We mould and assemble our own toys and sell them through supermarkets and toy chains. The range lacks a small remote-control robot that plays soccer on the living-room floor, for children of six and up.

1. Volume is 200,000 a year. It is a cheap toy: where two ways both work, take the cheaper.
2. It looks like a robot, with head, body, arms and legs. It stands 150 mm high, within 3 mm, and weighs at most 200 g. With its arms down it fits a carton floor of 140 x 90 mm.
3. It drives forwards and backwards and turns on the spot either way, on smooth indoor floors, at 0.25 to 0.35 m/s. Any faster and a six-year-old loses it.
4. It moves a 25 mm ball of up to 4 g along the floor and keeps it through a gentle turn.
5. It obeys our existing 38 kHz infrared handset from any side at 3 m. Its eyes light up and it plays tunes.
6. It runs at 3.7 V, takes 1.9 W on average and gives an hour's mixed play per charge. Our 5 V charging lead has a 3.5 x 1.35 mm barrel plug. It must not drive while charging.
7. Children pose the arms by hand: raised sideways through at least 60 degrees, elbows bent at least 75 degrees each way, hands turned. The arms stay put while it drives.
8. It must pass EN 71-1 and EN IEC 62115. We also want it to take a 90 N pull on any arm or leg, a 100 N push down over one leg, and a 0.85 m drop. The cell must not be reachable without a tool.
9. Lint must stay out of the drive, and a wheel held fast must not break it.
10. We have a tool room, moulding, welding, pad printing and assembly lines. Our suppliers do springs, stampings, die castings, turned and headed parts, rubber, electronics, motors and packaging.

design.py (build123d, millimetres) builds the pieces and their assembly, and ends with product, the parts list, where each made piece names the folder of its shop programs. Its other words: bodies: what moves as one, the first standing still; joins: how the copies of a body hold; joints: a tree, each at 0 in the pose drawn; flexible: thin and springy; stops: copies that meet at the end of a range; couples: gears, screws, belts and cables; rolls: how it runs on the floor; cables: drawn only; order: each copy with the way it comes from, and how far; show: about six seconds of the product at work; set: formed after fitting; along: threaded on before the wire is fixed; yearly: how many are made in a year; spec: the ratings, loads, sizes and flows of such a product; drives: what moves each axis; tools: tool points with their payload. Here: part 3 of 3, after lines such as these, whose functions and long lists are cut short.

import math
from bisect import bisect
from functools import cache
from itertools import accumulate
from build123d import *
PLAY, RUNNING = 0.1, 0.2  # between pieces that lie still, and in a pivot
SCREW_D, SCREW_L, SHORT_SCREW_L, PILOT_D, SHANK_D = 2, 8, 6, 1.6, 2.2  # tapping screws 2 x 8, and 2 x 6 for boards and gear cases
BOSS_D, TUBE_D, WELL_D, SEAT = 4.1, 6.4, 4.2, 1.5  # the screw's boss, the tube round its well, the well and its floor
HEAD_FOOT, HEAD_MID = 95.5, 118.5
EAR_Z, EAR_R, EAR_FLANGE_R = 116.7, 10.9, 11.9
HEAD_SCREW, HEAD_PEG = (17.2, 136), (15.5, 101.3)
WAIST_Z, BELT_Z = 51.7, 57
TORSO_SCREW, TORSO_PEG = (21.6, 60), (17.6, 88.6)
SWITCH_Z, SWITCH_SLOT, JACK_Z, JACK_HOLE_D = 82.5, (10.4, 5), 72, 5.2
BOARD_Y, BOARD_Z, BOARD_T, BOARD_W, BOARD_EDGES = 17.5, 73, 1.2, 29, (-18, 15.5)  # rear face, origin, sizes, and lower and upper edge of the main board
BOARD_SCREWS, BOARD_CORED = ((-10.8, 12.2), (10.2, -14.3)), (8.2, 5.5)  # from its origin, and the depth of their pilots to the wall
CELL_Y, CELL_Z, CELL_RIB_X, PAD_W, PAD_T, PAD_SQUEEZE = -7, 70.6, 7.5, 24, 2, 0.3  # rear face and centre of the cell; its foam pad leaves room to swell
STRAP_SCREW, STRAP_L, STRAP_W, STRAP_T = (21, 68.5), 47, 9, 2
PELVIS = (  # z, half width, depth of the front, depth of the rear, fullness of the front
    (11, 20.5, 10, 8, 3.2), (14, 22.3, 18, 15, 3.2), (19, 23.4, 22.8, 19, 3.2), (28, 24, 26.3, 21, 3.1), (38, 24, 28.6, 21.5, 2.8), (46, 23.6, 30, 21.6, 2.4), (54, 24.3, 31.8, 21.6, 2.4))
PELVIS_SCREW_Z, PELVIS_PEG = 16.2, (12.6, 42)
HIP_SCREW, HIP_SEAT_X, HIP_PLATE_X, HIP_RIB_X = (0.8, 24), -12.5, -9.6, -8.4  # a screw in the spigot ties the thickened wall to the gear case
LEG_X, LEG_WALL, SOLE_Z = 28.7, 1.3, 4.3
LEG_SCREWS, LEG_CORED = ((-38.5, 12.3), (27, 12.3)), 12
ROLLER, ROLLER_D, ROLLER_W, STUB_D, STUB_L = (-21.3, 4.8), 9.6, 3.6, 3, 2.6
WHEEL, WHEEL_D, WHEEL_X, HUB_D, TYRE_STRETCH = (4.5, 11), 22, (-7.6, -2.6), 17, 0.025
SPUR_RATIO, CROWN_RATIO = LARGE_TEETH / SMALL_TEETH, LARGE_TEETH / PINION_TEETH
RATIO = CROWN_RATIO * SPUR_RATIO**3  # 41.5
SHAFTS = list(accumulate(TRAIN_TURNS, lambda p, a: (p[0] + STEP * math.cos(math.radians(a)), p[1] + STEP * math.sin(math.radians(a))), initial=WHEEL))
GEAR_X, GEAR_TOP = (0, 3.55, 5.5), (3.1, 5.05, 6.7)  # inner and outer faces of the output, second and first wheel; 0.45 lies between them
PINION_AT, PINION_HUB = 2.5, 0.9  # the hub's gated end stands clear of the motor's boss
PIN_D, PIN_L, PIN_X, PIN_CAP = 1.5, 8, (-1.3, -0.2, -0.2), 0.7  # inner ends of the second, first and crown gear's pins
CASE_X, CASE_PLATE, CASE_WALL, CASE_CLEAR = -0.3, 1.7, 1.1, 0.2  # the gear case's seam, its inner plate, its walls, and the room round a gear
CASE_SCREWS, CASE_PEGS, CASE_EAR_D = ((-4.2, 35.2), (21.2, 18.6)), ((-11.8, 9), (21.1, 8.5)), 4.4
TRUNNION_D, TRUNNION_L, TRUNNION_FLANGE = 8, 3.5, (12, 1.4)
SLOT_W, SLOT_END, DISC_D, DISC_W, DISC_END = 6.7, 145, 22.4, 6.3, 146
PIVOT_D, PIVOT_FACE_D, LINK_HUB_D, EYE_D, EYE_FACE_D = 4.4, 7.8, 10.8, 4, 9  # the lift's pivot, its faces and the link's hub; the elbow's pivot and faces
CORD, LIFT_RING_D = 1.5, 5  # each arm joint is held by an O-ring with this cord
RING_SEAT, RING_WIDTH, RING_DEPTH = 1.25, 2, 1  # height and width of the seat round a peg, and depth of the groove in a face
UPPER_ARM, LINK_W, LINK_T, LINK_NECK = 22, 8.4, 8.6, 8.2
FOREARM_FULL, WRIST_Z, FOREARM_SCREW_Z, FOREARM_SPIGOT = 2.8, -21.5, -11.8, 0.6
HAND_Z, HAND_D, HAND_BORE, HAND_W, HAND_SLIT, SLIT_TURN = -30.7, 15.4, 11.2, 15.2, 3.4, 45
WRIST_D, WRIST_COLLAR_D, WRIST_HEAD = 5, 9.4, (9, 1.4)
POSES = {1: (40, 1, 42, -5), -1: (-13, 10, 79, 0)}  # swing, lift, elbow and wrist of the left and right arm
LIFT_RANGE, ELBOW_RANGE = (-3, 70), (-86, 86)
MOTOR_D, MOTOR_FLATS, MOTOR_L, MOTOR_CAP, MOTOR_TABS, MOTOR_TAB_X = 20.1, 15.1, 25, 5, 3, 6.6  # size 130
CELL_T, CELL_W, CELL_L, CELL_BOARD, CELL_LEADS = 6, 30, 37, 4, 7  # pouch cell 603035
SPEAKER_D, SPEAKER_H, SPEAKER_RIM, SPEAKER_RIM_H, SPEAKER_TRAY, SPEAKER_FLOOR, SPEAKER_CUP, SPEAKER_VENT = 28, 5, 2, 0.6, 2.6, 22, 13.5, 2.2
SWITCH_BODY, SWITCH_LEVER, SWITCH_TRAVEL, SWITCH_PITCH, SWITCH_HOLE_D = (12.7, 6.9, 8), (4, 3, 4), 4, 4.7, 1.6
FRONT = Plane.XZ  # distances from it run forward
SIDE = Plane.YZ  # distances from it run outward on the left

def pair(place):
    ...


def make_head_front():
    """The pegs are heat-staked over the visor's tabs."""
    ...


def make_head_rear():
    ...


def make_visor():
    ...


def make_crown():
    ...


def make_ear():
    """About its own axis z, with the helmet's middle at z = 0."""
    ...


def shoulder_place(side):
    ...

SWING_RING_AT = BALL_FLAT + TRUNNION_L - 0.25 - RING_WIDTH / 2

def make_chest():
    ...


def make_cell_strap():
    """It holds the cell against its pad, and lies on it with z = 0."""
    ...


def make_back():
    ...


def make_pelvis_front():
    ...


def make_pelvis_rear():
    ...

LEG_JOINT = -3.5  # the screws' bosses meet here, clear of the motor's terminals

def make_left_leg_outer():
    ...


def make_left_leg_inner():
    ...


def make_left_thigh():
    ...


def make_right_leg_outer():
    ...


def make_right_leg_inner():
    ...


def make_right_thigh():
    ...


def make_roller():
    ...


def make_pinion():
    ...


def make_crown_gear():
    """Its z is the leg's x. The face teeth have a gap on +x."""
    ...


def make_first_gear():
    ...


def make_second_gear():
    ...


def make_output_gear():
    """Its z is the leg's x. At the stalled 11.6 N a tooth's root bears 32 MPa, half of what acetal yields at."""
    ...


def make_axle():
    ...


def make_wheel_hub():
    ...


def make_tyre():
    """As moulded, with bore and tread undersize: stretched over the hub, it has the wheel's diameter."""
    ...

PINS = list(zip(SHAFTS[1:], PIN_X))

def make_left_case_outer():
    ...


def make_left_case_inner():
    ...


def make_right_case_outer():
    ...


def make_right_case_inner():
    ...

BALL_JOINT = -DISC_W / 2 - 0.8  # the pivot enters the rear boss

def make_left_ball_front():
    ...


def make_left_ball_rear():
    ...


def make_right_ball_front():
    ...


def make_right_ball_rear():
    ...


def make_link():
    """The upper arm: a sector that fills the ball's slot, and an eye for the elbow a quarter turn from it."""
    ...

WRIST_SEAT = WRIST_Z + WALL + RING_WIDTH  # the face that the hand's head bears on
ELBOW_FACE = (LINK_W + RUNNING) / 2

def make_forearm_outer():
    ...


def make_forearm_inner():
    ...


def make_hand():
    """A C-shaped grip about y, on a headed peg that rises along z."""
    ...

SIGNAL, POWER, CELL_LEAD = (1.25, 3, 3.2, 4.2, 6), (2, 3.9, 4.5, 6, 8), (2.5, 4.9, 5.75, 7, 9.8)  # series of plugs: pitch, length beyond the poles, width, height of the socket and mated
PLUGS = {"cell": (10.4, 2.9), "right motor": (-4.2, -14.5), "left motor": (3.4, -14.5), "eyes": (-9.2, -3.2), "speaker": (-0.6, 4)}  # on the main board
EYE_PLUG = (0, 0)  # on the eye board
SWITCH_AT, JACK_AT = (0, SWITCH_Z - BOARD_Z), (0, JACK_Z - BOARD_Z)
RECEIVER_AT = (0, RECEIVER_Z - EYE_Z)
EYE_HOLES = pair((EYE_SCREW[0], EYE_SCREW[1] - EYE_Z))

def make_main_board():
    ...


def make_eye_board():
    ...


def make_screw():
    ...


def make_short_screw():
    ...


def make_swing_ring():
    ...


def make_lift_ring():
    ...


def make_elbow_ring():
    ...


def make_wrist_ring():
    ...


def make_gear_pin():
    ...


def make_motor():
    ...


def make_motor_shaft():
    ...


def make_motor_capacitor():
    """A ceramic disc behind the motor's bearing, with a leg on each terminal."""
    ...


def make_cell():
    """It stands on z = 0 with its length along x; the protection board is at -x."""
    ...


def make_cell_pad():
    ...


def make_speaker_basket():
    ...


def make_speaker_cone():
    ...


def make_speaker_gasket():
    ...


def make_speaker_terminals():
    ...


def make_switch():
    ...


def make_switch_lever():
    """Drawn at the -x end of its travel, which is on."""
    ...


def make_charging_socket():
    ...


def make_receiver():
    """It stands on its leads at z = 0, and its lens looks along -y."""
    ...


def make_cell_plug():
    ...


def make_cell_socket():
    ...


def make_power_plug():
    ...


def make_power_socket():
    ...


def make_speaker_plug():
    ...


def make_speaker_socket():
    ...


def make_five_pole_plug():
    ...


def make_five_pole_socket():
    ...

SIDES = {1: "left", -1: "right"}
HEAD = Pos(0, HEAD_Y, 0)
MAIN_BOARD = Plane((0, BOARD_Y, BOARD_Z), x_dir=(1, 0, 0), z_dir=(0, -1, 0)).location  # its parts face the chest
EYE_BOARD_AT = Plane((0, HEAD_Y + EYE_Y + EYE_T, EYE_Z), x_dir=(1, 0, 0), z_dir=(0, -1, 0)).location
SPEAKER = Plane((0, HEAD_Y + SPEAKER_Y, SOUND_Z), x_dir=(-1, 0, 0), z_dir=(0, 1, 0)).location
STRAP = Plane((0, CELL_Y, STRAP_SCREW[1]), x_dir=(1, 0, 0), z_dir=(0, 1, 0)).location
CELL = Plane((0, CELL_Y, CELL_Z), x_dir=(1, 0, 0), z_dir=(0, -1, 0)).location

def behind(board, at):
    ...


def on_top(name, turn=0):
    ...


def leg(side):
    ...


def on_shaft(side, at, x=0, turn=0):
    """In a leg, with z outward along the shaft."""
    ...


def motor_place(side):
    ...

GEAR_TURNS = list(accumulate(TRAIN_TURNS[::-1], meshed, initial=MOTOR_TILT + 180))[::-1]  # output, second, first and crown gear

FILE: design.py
def arm(side):
    """Places of shoulder ball, link, forearm and hand. The right link, forearm and hand are the left ones turned round."""
    swing, lift, elbow, wrist = POSES[side]
    ball = shoulder_place(side) * Rot(-swing, 0, 0)
    link = ball * Rot(0, -side * lift, 0)
    forearm = link * Pos(0, 0, -UPPER_ARM) * Rot(-elbow, 0, 0)
    hand = forearm * Pos(0, 0, HAND_Z) * Rot(0, 0, side * wrist)
    return ball, *(place * Rot(0, 0, 90 - 90 * side) for place in (link, forearm, hand))


ARMS = {side: arm(side) for side in SIDES}


def ring_places(side):
    """Places of an arm's friction rings: swing, lift, elbow and wrist."""
    ball, link, forearm, _ = ARMS[side]
    in_groove = (RING_DEPTH - RUNNING / 2) / 2
    return (ball * SIDE.offset(-side * SWING_RING_AT).location, link * FRONT.offset(DISC_W / 2 - in_groove).location,
            forearm * SIDE.offset(ELBOW_FACE + in_groove).location, forearm * Pos(0, 0, WRIST_SEAT - RING_WIDTH / 2))


def screw_place(plane, at, seat, way):
    return Plane(plane.from_local_coords((*at, seat)), z_dir=plane.z_dir * -way).location


def point(place, at=(0, 0, 0)):
    return [round(v, 3) for v in (place * Pos(*at)).position]


def heading(place, along):
    return [round(v, 5) for v in (place * Pos(*along)).position - place.position]


if __name__ == "__main__":
    assembly = Compound(children=[
        Location() * make_chest(),  # Chest-1
        Location() * make_back(),  # Back-1
        HEAD * make_head_front(),  # Head front-1
        HEAD * make_head_rear(),  # Head rear-1
        HEAD * make_visor(),  # Visor-1
        HEAD * make_crown(),  # Crown-1
        *[HEAD * Location((0, 0, EAR_Z), (0, 90 * s, 0)) * make_ear() for s in SIDES],  # Ear
        Location() * make_pelvis_front(),  # Pelvis front-1
        Location() * make_pelvis_rear(),  # Pelvis rear-1
        leg(1) * make_left_leg_outer(),  # Left leg outer-1
        leg(1) * make_left_leg_inner(),  # Left leg inner-1
        leg(1) * make_left_thigh(),  # Left thigh-1
        leg(-1) * make_right_leg_outer(),  # Right leg outer-1
        leg(-1) * make_right_leg_inner(),  # Right leg inner-1
        leg(-1) * make_right_thigh(),  # Right thigh-1
        *[on_shaft(s, ROLLER) * make_roller() for s in SIDES],  # Roller
        leg(1) * make_left_case_outer(),  # Left gear case outer-1
        leg(1) * make_left_case_inner(),  # Left gear case inner-1
        leg(-1) * make_right_case_outer(),  # Right gear case outer-1
        leg(-1) * make_right_case_inner(),  # Right gear case inner-1
        *[motor_place(s) * make_motor() for s in SIDES],  # Motor
        *[motor_place(s) * make_motor_shaft() for s in SIDES],  # Motor shaft
        *[motor_place(s) * make_motor_capacitor() for s in SIDES],  # Motor capacitor
        *[motor_place(s) * Pos(0, 0, PINION_AT) * make_pinion() for s in SIDES],  # Pinion
        *[on_shaft(s, SHAFTS[3], 0, GEAR_TURNS[3]) * make_crown_gear() for s in SIDES],  # Crown gear
        *[on_shaft(s, SHAFTS[2], 0, GEAR_TURNS[2]) * make_first_gear() for s in SIDES],  # First gear
        *[on_shaft(s, SHAFTS[1], 0, GEAR_TURNS[1]) * make_second_gear() for s in SIDES],  # Second gear
        *[on_shaft(s, WHEEL, 0, GEAR_TURNS[0]) * make_output_gear() for s in SIDES],  # Output gear
        *[on_shaft(s, at, x) * make_gear_pin() for s in SIDES for at, x in PINS],  # Gear pin
        *[on_shaft(s, WHEEL) * make_axle() for s in SIDES],  # Axle
        *[on_shaft(s, WHEEL, sum(WHEEL_X) / 2) * make_wheel_hub() for s in SIDES],  # Wheel hub
        *[on_shaft(s, WHEEL, sum(WHEEL_X) / 2) * make_tyre() for s in SIDES],  # Tyre
        ARMS[1][0] * make_left_ball_front(),  # Left shoulder front-1
        ARMS[1][0] * make_left_ball_rear(),  # Left shoulder rear-1
        ARMS[-1][0] * make_right_ball_front(),  # Right shoulder front-1
        ARMS[-1][0] * make_right_ball_rear(),  # Right shoulder rear-1
        *[ARMS[s][1] * make_link() for s in SIDES],  # Upper arm
        *[ARMS[s][2] * make_forearm_outer() for s in SIDES],  # Forearm outer
        *[ARMS[s][2] * make_forearm_inner() for s in SIDES],  # Forearm inner
        *[ARMS[s][3] * make_hand() for s in SIDES],  # Hand
        *[ring_places(s)[0] * make_swing_ring() for s in SIDES],  # Swing friction ring
        *[ring_places(s)[1] * make_lift_ring() for s in SIDES],  # Lift friction ring
        *[ring_places(s)[2] * make_elbow_ring() for s in SIDES],  # Elbow friction ring
        *[ring_places(s)[3] * make_wrist_ring() for s in SIDES],  # Wrist friction ring
        MAIN_BOARD * make_main_board(),  # Main board-1
        EYE_BOARD_AT * make_eye_board(),  # Eye board-1
        behind(MAIN_BOARD, SWITCH_AT) * make_switch(),  # Switch-1
        behind(MAIN_BOARD, SWITCH_AT) * make_switch_lever(),  # Switch lever-1
        behind(MAIN_BOARD, JACK_AT) * make_charging_socket(),  # Charging socket-1
        behind(EYE_BOARD_AT, RECEIVER_AT) * make_receiver(),  # Infrared receiver-1
        on_top("cell", 90) * make_cell_socket(),  # Cell socket-1
        on_top("cell", 90) * make_cell_plug(),  # Cell plug-1
        *[on_top(f"{name} motor") * make_power_socket() for name in SIDES.values()],  # Power socket
        *[on_top(f"{name} motor") * make_power_plug() for name in SIDES.values()],  # Power plug
        on_top("speaker") * make_speaker_socket(),  # Speaker socket-1
        on_top("speaker") * make_speaker_plug(),  # Speaker plug-1
        *[place * make_five_pole_socket() for place in (on_top("eyes"), behind(EYE_BOARD_AT, EYE_PLUG))],  # Five-pole socket
        *[place * make_five_pole_plug() for place in (on_top("eyes"), behind(EYE_BOARD_AT, EYE_PLUG))],  # Five-pole plug
        CELL * make_cell(),  # Cell-1
        CELL * Pos(0, 0, CELL_T) * make_cell_pad(),  # Cell pad-1
        STRAP * make_cell_strap(),  # Cell strap-1
        *[STRAP * Pos(*at, STRAP_T) * make_screw() for at in pair((STRAP_SCREW[0], 0))],  # Strap screw
        SPEAKER * make_speaker_basket(),  # Speaker basket-1
        SPEAKER * make_speaker_cone(),  # Speaker cone-1
        SPEAKER * make_speaker_gasket(),  # Speaker gasket-1
        SPEAKER * make_speaker_terminals(),  # Speaker terminals-1
        *[HEAD * screw_place(FRONT, at, -SEAT, 1) * make_screw() for at in pair(HEAD_SCREW)],  # Head screw
        *[screw_place(FRONT, at, -SEAT, 1) * make_screw() for at in [*pair(TORSO_SCREW), (0, PELVIS_SCREW_Z)]],  # Body screw
        *[place * Pos(*at, t) * Rot(turn, 0, 0) * make_short_screw() for place, holes, t, turn in ((MAIN_BOARD, BOARD_SCREWS, BOARD_T, 0), (EYE_BOARD_AT, EYE_HOLES, 0, 180)) for at in holes],  # Board screw
        *[on_shaft(s, at, LEG_JOINT - SEAT) * Rot(180, 0, 0) * make_screw() for s in SIDES for at in LEG_SCREWS],  # Leg screw
        *[on_shaft(s, HIP_SCREW, HIP_SEAT_X) * Rot(180, 0, 0) * make_screw() for s in SIDES],  # Hip screw
        *[on_shaft(s, at, CASE_X - CASE_PLATE) * Rot(180, 0, 0) * make_short_screw() for s in SIDES for at in CASE_SCREWS],  # Gear case screw

        *[ARMS[s][0] * screw_place(FRONT, (0, 0), BALL_JOINT - SEAT, 1) * make_screw() for s in SIDES],  # Shoulder screw
        *[ARMS[s][2] * screw_place(SIDE, (0, FOREARM_SCREW_Z), -FOREARM_SPIGOT - SEAT, 1) * make_screw() for s in SIDES],  # Forearm screw
    ])


# ---------------------------------------------------------------- Product
RED, WHITE, BLACK = "#e8200f plastic", "#f0f0f5 plastic", "#141416 plastic"
MOTOR_RPM, MOTOR_RATED, MOTOR_PEAK, GEAR_EFFICIENCY = 10500, 0.0007, 0.0024, 0.7  # under load; N m at best efficiency, and stalled at the 1.3 A to which the driver limits it


def made(folder, finish, material="ABS"):
    return {"folder": folder, "material": material, "finish": finish}


def bought(name, material, finish, grams):
    return {"bought": name, "material": material, "finish": finish, "grams": grams}


def put(copies, way=None, travel=30):
    return {"put": copies if isinstance(copies, list) else [copies], **({"from": list(way), "travel": travel} if way else {})}


def group(name, *steps):
    return {"group": name, "steps": list(steps)}


REAR, AHEAD = (0, 1, 0), (0, -1, 0)


def leg_unit(side):
    """Bodies, joints, couples, joins, drive and steps of one leg."""
    name, n = SIDES[side], 1 + (side < 0)
    title, out, inward = name.title(), (side, 0, 0), (-side, 0, 0)
    first, second, pins = f"First gear-{n}", f"Second gear-{n}", [f"Gear pin-{3 * n - k}" for k in range(3)]
    wheel, case, shell = f"{name} wheel", [f"{title} gear case {half}-1" for half in ("inner", "outer")], [f"{title} leg {half}-1" for half in ("inner", "outer")]
    train = [wheel, f"{name} second gear", f"{name} first gear", f"{name} crown gear", f"{name} motor"]
    gears = [f"Output gear-{n}", second, first, f"Crown gear-{n}", f"Pinion-{n}"]
    hinge = lambda body, at, axis=(1, 0, 0): {"name": body, "type": "hinge", "on": "frame", "moves": body, "at": at, "axis": list(axis)}
    shaft = heading(motor_place(side), (0, 0, 1))
    return {
        "bodies": {wheel: [gears[0], f"Axle-{n}", f"Wheel hub-{n}", f"Tyre-{n}"], **{train[k]: [gears[k]] for k in (1, 2, 3)}, train[4]: [gears[4], f"Motor shaft-{n}"], f"{name} roller": [f"Roller-{n}"]},
        "joints": [hinge(wheel, point(on_shaft(side, WHEEL, sum(WHEEL_X) / 2))), *[hinge(train[k], point(on_shaft(side, SHAFTS[k], GEAR_X[1]))) for k in (1, 2, 3)],
                   hinge(train[4], point(motor_place(side)), shaft), hinge(f"{name} roller", point(on_shaft(side, ROLLER)))],
        "couples": [{"follows": train[k + 1], "drive": train[k], "ratio": ratio, "between": [gears[k + 1], gears[k]]} for k, ratio in enumerate([-SPUR_RATIO] * 3 + [side * CROWN_RATIO])],
        "joins": [[f"Pinion-{n}", f"Motor shaft-{n}", "press"], [gears[0], f"Axle-{n}", "press"], [f"Wheel hub-{n}", f"Axle-{n}", "press"],
                  [f"Tyre-{n}", f"Wheel hub-{n}", "press"],  # the tyre is stretched over the hub's bead
                  [f"Motor capacitor-{n}", f"Motor-{n}", "solder"], *[[pin, case[0], "press"] for pin in pins]],
        "drives": [{"joint": wheel, "by": [f"Motor-{n}", f"Motor shaft-{n}"], "rated": round(MOTOR_RATED * RATIO * GEAR_EFFICIENCY, 3), "peak": round(MOTOR_PEAK * RATIO * GEAR_EFFICIENCY, 3),
                    "speed": round(MOTOR_RPM * 6 / RATIO), "brake": False}],
        "order": [
            group(f"{name} motor unit", put([f"Motor-{n}", f"Motor shaft-{n}"]), put(gears[4], shaft, 10), put(f"Motor capacitor-{n}", [-v for v in shaft], 5)),
            group(f"{name} axle", put(f"Axle-{n}"), put(gears[0], out, 8)),
            group(f"{name} tyred wheel", put(f"Wheel hub-{n}"), put(f"Tyre-{n}", inward, 8)),
            group(f"{name} gearbox", put(case[0]), put(pins, out, 12), put(f"@{name} motor unit", out, 20), put(gears[3], out, 12), put(f"@{name} axle", out, 18), put(second, out, 10),
                  put(first, out, 10), put(case[1], out, 12), put([f"Gear case screw-{2 * n - k}" for k in (1, 0)], inward, 15), put(f"@{name} tyred wheel", inward, 10)),
            group(f"{name} leg", put(f"@{name} gearbox"), put(f"{title} thigh-1", (0, 0, 1), 30), put(shell[1], out, 20), put(f"Roller-{n}", inward, 18), put(shell[0], inward, 20),
                  put([*[f"Leg screw-{2 * n - k}" for k in (1, 0)], f"Hip screw-{n}"], inward, 18))]}


def arm_unit(side):
    """Bodies, friction joints and steps of one arm.  The rings are squeezed by 17 to 20%, and hold about 15 to 50 N mm; the arm's weight asks 2."""
    name, n = SIDES[side], 1 + (side < 0)
    ball, link, forearm, hand = ARMS[side]
    _, lift, elbow, _ = POSES[side]
    front, rear = (f"{name.title()} shoulder {half}-1" for half in ("front", "rear"))
    upper, outer, inner = f"Upper arm-{n}", f"Forearm outer-{n}", f"Forearm inner-{n}"
    rings = [f"{joint} friction ring-{n}" for joint in ("Swing", "Lift", "Elbow", "Wrist")]
    bodies = ["frame", *(f"{name} {body}" for body in ("shoulder", "upper arm", "forearm", "hand"))]
    hinge = lambda k, joint, place, axis, holds, **more: {"name": f"{name} {joint}", "type": "hinge", "on": bodies[k], "moves": bodies[k + 1], "at": point(place), "axis": heading(place, axis), "holds_by": holds, **more}
    lifts, bends, inward = [v - lift for v in LIFT_RANGE], [v - elbow for v in ELBOW_RANGE], heading(forearm, (-1, 0, 0))
    return {
        "bodies": dict(zip(bodies[1:], ([front, rear, f"Shoulder screw-{n}", rings[0]], [upper, rings[1]], [outer, inner, f"Forearm screw-{n}", rings[2]], [f"Hand-{n}", rings[3]]))),
        "joints": [hinge(0, "swing", ball, (-1, 0, 0), [rings[0], "Chest-1"], after={f"{name} lift": 45}), hinge(1, "lift", ball, (0, -side, 0), [rings[1], front if side > 0 else rear], range=lifts),
                   hinge(2, "elbow", forearm, (-side, 0, 0), [rings[2], upper], range=bends), hinge(3, "wrist", hand, (0, 0, side), [rings[3], outer])],
        "stops": [*[{"joint": f"{name} lift", "at": v, "between": [upper, front]} for v in lifts], *[{"joint": f"{name} elbow", "at": v, "between": [outer, upper]} for v in bends]],
        # The rings of wrist and swing are stretched over the hand's head and the trunnion's flange
        "order": [group(f"{name} hand with its ring", put(f"Hand-{n}"), put(rings[3], heading(hand, (0, 0, 1)), 8)),
                  group(f"{name} arm", put(outer), put(rings[2], inward, 15), put(upper, inward, 25), put(f"@{name} hand with its ring", inward, 25), put(inner, inward, 15),
                        put(f"Forearm screw-{n}", inward, 15), put(rings[1], heading(link, AHEAD), 8), put(front, heading(ball, AHEAD), 15), put(rear, heading(ball, REAR), 15),
                        put(f"Shoulder screw-{n}", heading(ball, REAR), 18), put(rings[0], heading(ball, (-side, 0, 0)), 8))]}


UNITS = [unit(side) for unit in (leg_unit, arm_unit) for side in SIDES]


def gathered(key):
    return [item for unit in UNITS for item in unit.get(key, [])]


def wire(colour, *points, d=0.8):
    return {"d": d, "finish": f"{colour} pvc", "through": [["frame", [round(v, 2) for v in at], [round(v, 3) for v in along]] for at, along in points]}


def pole(place, k, series):
    """Where a wire leaves a plug, k pitches from its middle."""
    return point(place, (k * series[0], 0, series[-1])), heading(place, (0, 0, 1))


def arriving(place, at, along):
    return point(place, at), heading(place, along)


RISING, FALLING = (0, 0, 1), (0, 0, -1)


def fold(x, front, low, high, way):
    """A service loop: forward at one height, round, and back at the other; way is 1 if it rises."""
    r, (first, last) = (high - low) / 2, (low, high)[::way]
    return [((x, front + r + 8, first), AHEAD), ((x, front + r, first), AHEAD), ((x, front, low + r), (0, 0, way)), ((x, front + r, last), REAR)]


def cell_wire(colour, k):
    """From the cell's protection board, in a loop that hangs behind the strap, to its plug."""
    x0, x1, y, low, r = (CELL_BOARD - CELL_L) / 2, PLUGS["cell"][0], -2.3 + 1.3 * k, 58, 7
    end = pole(on_top("cell", 90), -k, CELL_LEAD)[0]
    return wire(colour, arriving(CELL, (x0, CELL_LEADS + 1.5 * k, CELL_T / 2 - 1.8), FALLING), ((x0, y, CELL_Z + 1), FALLING), ((x0, y, low + r), FALLING), ((x0 + r, y, low), (1, 0, 0)),
                ((x1 - r, y, low), (1, 0, 0)), ((x1, y, low + r), RISING), ((x1, y, low + r + 3), RISING), (end, REAR), d=1.2)


def motor_wire(side, k):
    """From the main board down through the waist, round a loop in the pelvis and through the hip, then forward beside the motor to its upper (1) or lower (-1) terminal."""
    start, x = pole(on_top(f"{SIDES[side]} motor"), k * side / 2, POWER), lambda v: side * (LEG_X + v)
    x0, hip_z, motor = start[0][0], 22.4 + 0.8 * k, motor_place(side)
    return wire("red" if k > 0 else "black", start, ((x0, 3.5, WAIST_Z + 1), FALLING), *fold(x0, -20, 36, 46, -1), ((x0, 2, 36), REAR), ((x0, 8.5, 29.5), FALLING), ((x0, 2, hip_z), AHEAD),
                ((x(-16), -5, hip_z), (side, 0, 0)), ((x(-11.8), -5, hip_z), (side, 0, 0)), ((x(-8.8), -8, hip_z), AHEAD), ((x(-8.7), -24, 20.8 + 2.6 * k), AHEAD),
                arriving(motor, (3 * k, -side * 7.8, 0.5 - MOTOR_L), (0.1 * k, side * 0.2, -1)), arriving(motor, (k * (MOTOR_TAB_X - 0.3), -side, -MOTOR_L - 2), (0.4 * k, side, 0)), d=0.9)


def neck_wire(colour, start, x, *end):
    """Up through the neck, and round a loop in the helmet."""
    x0, y0, z0 = start[0]
    return wire(colour, start, ((x0, y0 - 5, z0 + 5), RISING), ((x, 3, HEAD_FOOT - 3), RISING), ((x, 3, HEAD_FOOT + 4), RISING), *fold(x, -17, 104.5, 112.5, 1), *end)


def eye_wire(colour, k):
    x, end = k * SIGNAL[0] - 1.2, pole(behind(EYE_BOARD_AT, EYE_PLUG), k, SIGNAL)[0]
    return neck_wire(colour, pole(on_top("eyes"), k, SIGNAL), x, ((x, 3, 112.5), REAR), ((x, 11.5, 121), RISING), ((end[0], 3, end[2]), AHEAD), (end, AHEAD))


def speaker_wire(k):
    x = 3.6 + k * SIGNAL[0] / 2
    return neck_wire("blue", pole(on_top("speaker"), k / 2, SIGNAL), x, ((x, 6, 112), REAR), arriving(SPEAKER, (-1.3 * k, -(SPEAKER_FLOOR + SPEAKER_CUP) / 4, -SPEAKER_TRAY - 1.3), RISING))


# Rails: the cell (3 A, 6 A for a moment) gives 3.7 V (3.0 to 4.2) through its 3 A plug, a 4 A fuse and the 3 A slide switch: 0.5 to 1 A running, and 2.9 A at most.
# Charging: the socket brings 5 V, 0.3 A through a resettable fuse, a clamp and a diode to the charger, which reads the cell's thermistor by the yellow wire and lights a lamp behind the back's wall.
# The switch joins the cell either to the robot or, when off, to the charger; the controller keeps the motors asleep while the charging lead is live. There are no brakes or encoders.
# Motors: each on one bridge of a DRV8833, which limits it to 1.3 A on starting, stalling and reversing, with a resettable fuse (holds 0.5 A), by a 2 A plug and two wires through waist and hip.
# Eyes: two LEDs, 12 mA each, and the infrared receiver, 1 mA, on the eye board, by the five-pole plugs and five wires through the neck.
# Speaker: 8 ohm, 0.2 A on average from the voice chip, by the speaker plug and two wires through the neck.
# The cell's own protection board cuts off on a short, on overcharge and when it is flat. Each lead has a loop of 40 mm or more, so that it is plugged in with the back held off the chest.
CABLES = [
    *[cell_wire(colour, k) for k, colour in enumerate(("red", "black", "yellow"), -1)],
    *[motor_wire(side, k) for side in SIDES for k in (1, -1)],
    *[eye_wire(colour, k) for k, colour in enumerate(("red", "black", "yellow", "green", "white"), -2)],
    *[speaker_wire(k) for k in (1, -1)]]

MOTOR_NAME, SWITCH_NAME = "small brushed DC motor 130, 3.7 V, 13000 rpm", "slide switch SPDT, 12.7 x 6.9, 4 mm travel, lever 4, 3 A"
SPEAKER_NAME, SPEAKER_COPIES = "small loudspeaker 28 x 5, 8 ohm, 0.5 W", [f"Speaker {part}-1" for part in ("basket", "cone", "gasket", "terminals")]
CONNECTORS = {"Cell": ("3 poles, pitch 2.5, 3 A", 0.25), "Power": ("2 poles, pitch 2, 2 A", 0.12), "Speaker": ("2 poles, pitch 1.25, 1 A", 0.05), "Five-pole": ("5 poles, pitch 1.25, 1 A", 0.1)}
SOCKET_COPIES, PLUG_COPIES = ([*[f"{name} {half}-1" for name in CONNECTORS], f"Power {half}-2"] for half in ("socket", "plug"))

product = {
    "name": "Remote-controlled",
    "yearly": 200000,
    "pieces": {
        "Chest": made("chest", RED), "Back": made("back", RED), "Head front": {**made("head_front", RED), "set": True}, "Head rear": made("head_rear", RED),
        "Visor": made("visor", BLACK, "PC"), "Crown": made("crown", BLACK, "PC"),  # smoked: they look black, and pass the eyes' light and the handset's infrared
        "Ear": made("ear", BLACK), "Cell strap": made("cell_strap", WHITE),
        "Pelvis front": made("pelvis_front", WHITE), "Pelvis rear": made("pelvis_rear", WHITE),
        **{f"{name.title()} {piece}": made(f"{name}_{folder}", finish) for name in SIDES.values() for piece, folder, finish in (
            ("leg outer", "leg_outer", WHITE), ("leg inner", "leg_inner", WHITE), ("thigh", "thigh", RED), ("shoulder front", "ball_front", WHITE), ("shoulder rear", "ball_rear", WHITE))},
        **{f"{name.title()} gear case {half}": made(f"{name}_case_{half}", "#d8d4c4 plastic", "PA6") for name in SIDES.values() for half in ("outer", "inner")},
        "Upper arm": made("link", BLACK), "Forearm outer": made("forearm_outer", WHITE), "Forearm inner": made("forearm_inner", WHITE), "Hand": made("hand", BLACK),
        "Roller": made("roller", WHITE, "acetal (POM)"), "Pinion": made("pinion", "white plastic", "acetal (POM)"), "Crown gear": made("crown_gear", "white plastic", "acetal (POM)"),
        "First gear": made("first_gear", "white plastic", "acetal (POM)"), "Second gear": made("second_gear", "white plastic", "acetal (POM)"),
        "Output gear": made("output_gear", "white plastic", "acetal (POM)"),
        "Axle": made("axle", "nickel", "cold-heading steel C10C"), "Wheel hub": made("wheel_hub", BLACK), "Tyre": made("tyre", "#1c2038 rubber", "TPE"),
        "Main board": made("main_board", "green", "FR4"), "Eye board": made("eye_board", "green", "FR4"),
        "Motor": bought(MOTOR_NAME, "steel", "zinc steel", 16.6), "Motor shaft": bought(MOTOR_NAME, "steel", "steel", 0.27),
        "Motor capacitor": bought("ceramic disc capacitor 100 nF 50 V", "ceramic", "#c8842c plastic", 0.1),
        "Gear pin": {"bought": f"ISO2338 {PIN_D}x{PIN_L}"},
        **{f"{joint} friction ring": {"bought": f"ORING {d}x{CORD}"} for joint, d in (("Swing", TRUNNION_D), ("Lift", LIFT_RING_D), ("Elbow", EYE_D), ("Wrist", WRIST_D))},
        "Cell": bought("lithium polymer pouch cell 603035, 3.7 V, 600 mAh, 5 C, with 6 A protection board, 10k thermistor and leads", "foil pouch, lithium polymer", "silver foil", 12.5),
        "Cell pad": bought("double-sided foam tape 24 x 24 x 2", "foam", "black foam", 0.1),
        "Speaker basket": bought(SPEAKER_NAME, "zinc steel", "zinc steel", 5.2), "Speaker cone": {**bought(SPEAKER_NAME, "paper or polyester film", "black", 0.16), "flexible": True},
        "Speaker gasket": bought(SPEAKER_NAME, "grey board", "grey", 0.08), "Speaker terminals": bought(SPEAKER_NAME, "epoxy board with solder pads", "green", 0.03),
        "Switch": bought(SWITCH_NAME, "zinc steel", "zinc steel", 1.5), "Switch lever": bought(SWITCH_NAME, "pom", RED, 0.3),
        "Charging socket": bought("DC barrel socket 3.5 x 1.35, upright, for boards, 12 V 1 A", "pbt", "black plastic", 0.6),
        "Infrared receiver": bought("infrared receiver TSOP38238, 38 kHz, 2.5 to 5.5 V", "epoxy", "black plastic", 0.3),
        **{f"{name} {half}": bought(f"keyed wire-to-board {half}, {size}", "PA6", "white plastic", grams) for name, (size, grams) in CONNECTORS.items() for half in ("socket", "plug")},
        **{f"{where} screw": {"bought": f"TAPPING {SCREW_D}x{SCREW_L}"} for where in ("Head", "Body", "Strap", "Leg", "Hip", "Shoulder", "Forearm")},
        **{f"{where} screw": {"bought": f"TAPPING {SCREW_D}x{SHORT_SCREW_L}"} for where in ("Board", "Gear case")}},
    "bodies": {"frame": ["Chest-1"], **{body: copies for unit in UNITS for body, copies in unit["bodies"].items()}, "switch lever": ["Switch lever-1"]},
    "joins": [*gathered("joins"), ["Head front-1", "Visor-1", "stake"],
              ["Chest-1", "Back-1", "snap"],  # two hooks hold the seam at the collar, and two screws at the waist
              ["Speaker gasket-1", "Head rear-1", "glue"], ["Cell pad-1", "Chest-1", "glue"], ["Cell-1", "Cell pad-1", "glue"],
              *[[copy, "Eye board-1", "solder"] for copy in ("Five-pole socket-2", "Infrared receiver-1")], ["Five-pole plug-2", "Five-pole socket-2", "press"],
              *[[copy, "Main board-1", "solder"] for copy in ("Switch-1", "Charging socket-1", *SOCKET_COPIES)], *[[*mated, "press"] for mated in zip(PLUG_COPIES, SOCKET_COPIES)]],
    "joints": [*gathered("joints"), {"name": "power switch", "type": "slide", "on": "frame", "moves": "switch lever", "at": [0, BOARD_Y + SWITCH_BODY[2], SWITCH_Z], "axis": [1, 0, 0], "range": [0, SWITCH_TRAVEL]}],
    "stops": [*gathered("stops"), *[{"joint": "power switch", "at": at, "between": ["Switch lever-1", "Switch-1"]} for at in (0, SWITCH_TRAVEL)]],
    "couples": gathered("couples"),
    "drives": gathered("drives"),
    "tools": [{"on": "Pelvis front-1", "at": [0, -PELVIS[2][2], 12.5], "payload_kg": 0.004}],  # the pocket between the knees pushes a ball of 25 mm along the floor, and carries nothing
    "rolls": {"along": list(AHEAD), "wheels": [[f"{name} {body}", f"{copy}-{1 + (side < 0)}"] for body, copy in (("wheel", "Tyre"), ("roller", "Roller")) for side, name in SIDES.items()]},
    "cables": CABLES,
    "order": [
        *gathered("order"),
        group("lower body", put("Pelvis front-1"), put(["@left leg"], REAR, 90), put(["@right leg"], REAR, 90), put("Pelvis rear-1", REAR, 45), put("Body screw-3", REAR, 30)),
        group("eyes", put("Eye board-1"), put(["Five-pole socket-2", "Infrared receiver-1"], REAR, 5), put("Five-pole plug-2", REAR, 8)),
        group("rear of the head", put("Head rear-1"), put(SPEAKER_COPIES, AHEAD, 35)),
        group("head", put("Head front-1"), put("Visor-1", REAR, 40), put(["Ear-1", "Ear-2", "Crown-1"], REAR, 30), {"put": ["@eyes"], "path": [[0, 0, -7], [0, 40, 0]]},
              put(["Board screw-3", "Board screw-4"], REAR, 40), put("@rear of the head", REAR, 30), put(["Head screw-1", "Head screw-2"], REAR, 30)),
        group("board", put("Main board-1"), put(SOCKET_COPIES, AHEAD, 5), put(["Switch-1", "Switch lever-1"], REAR, 6), put("Charging socket-1", REAR, 6)),
        # The plugs go in while the back is held off the chest on the leads' loops, the cell's last
        group("back with its board", put("Back-1"), put("@board", AHEAD, 35), put(["Board screw-1", "Board screw-2"], AHEAD, 30), put(PLUG_COPIES[1:], AHEAD, 20), put(PLUG_COPIES[0], AHEAD, 20)),
        put("Chest-1"), put("Cell pad-1", REAR, 25), put("Cell-1", REAR, 25), put("Cell strap-1", REAR, 25), put(["Strap screw-1", "Strap screw-2"], REAR, 25),
        put("@lower body", REAR, 60), put("@head", REAR, 40),
        *[{"put": [f"@{name} arm"], "path": [[0, TRUNNION_D, 0], [side * 50, 0, 0]]} for side, name in SIDES.items()],
        put("@back with its board", REAR, 35), put(["Body screw-1", "Body screw-2"], REAR, 30)],
    "show": [
        {"light": True, "seconds": 0.4},
        {"move": {"roll": 150, "left swing": -60, "right swing": 60, "right elbow": -40}, "seconds": 1.2},
        {"move": {"roll": 60, "left swing": 30, "right swing": -30, "right elbow": 0}, "seconds": 1},
        {"move": {"roll": 260, "left swing": 0, "right swing": 0}, "seconds": 0.9},
        {"move": {"left lift": 65, "right lift": 58, "left elbow": 40, "right elbow": -30, "left wrist": 180, "right wrist": 180}, "seconds": 1.2},
        {"move": {"roll": 0, "left lift": 0, "right lift": 0, "left elbow": 0, "right elbow": 0, "left wrist": 0, "right wrist": 0}, "seconds": 1.5}],
    "spec": {"size": [None, None, 150], "grams": 200, "volts": 3.7, "watts": 1.9, "run_hours": 1},
}
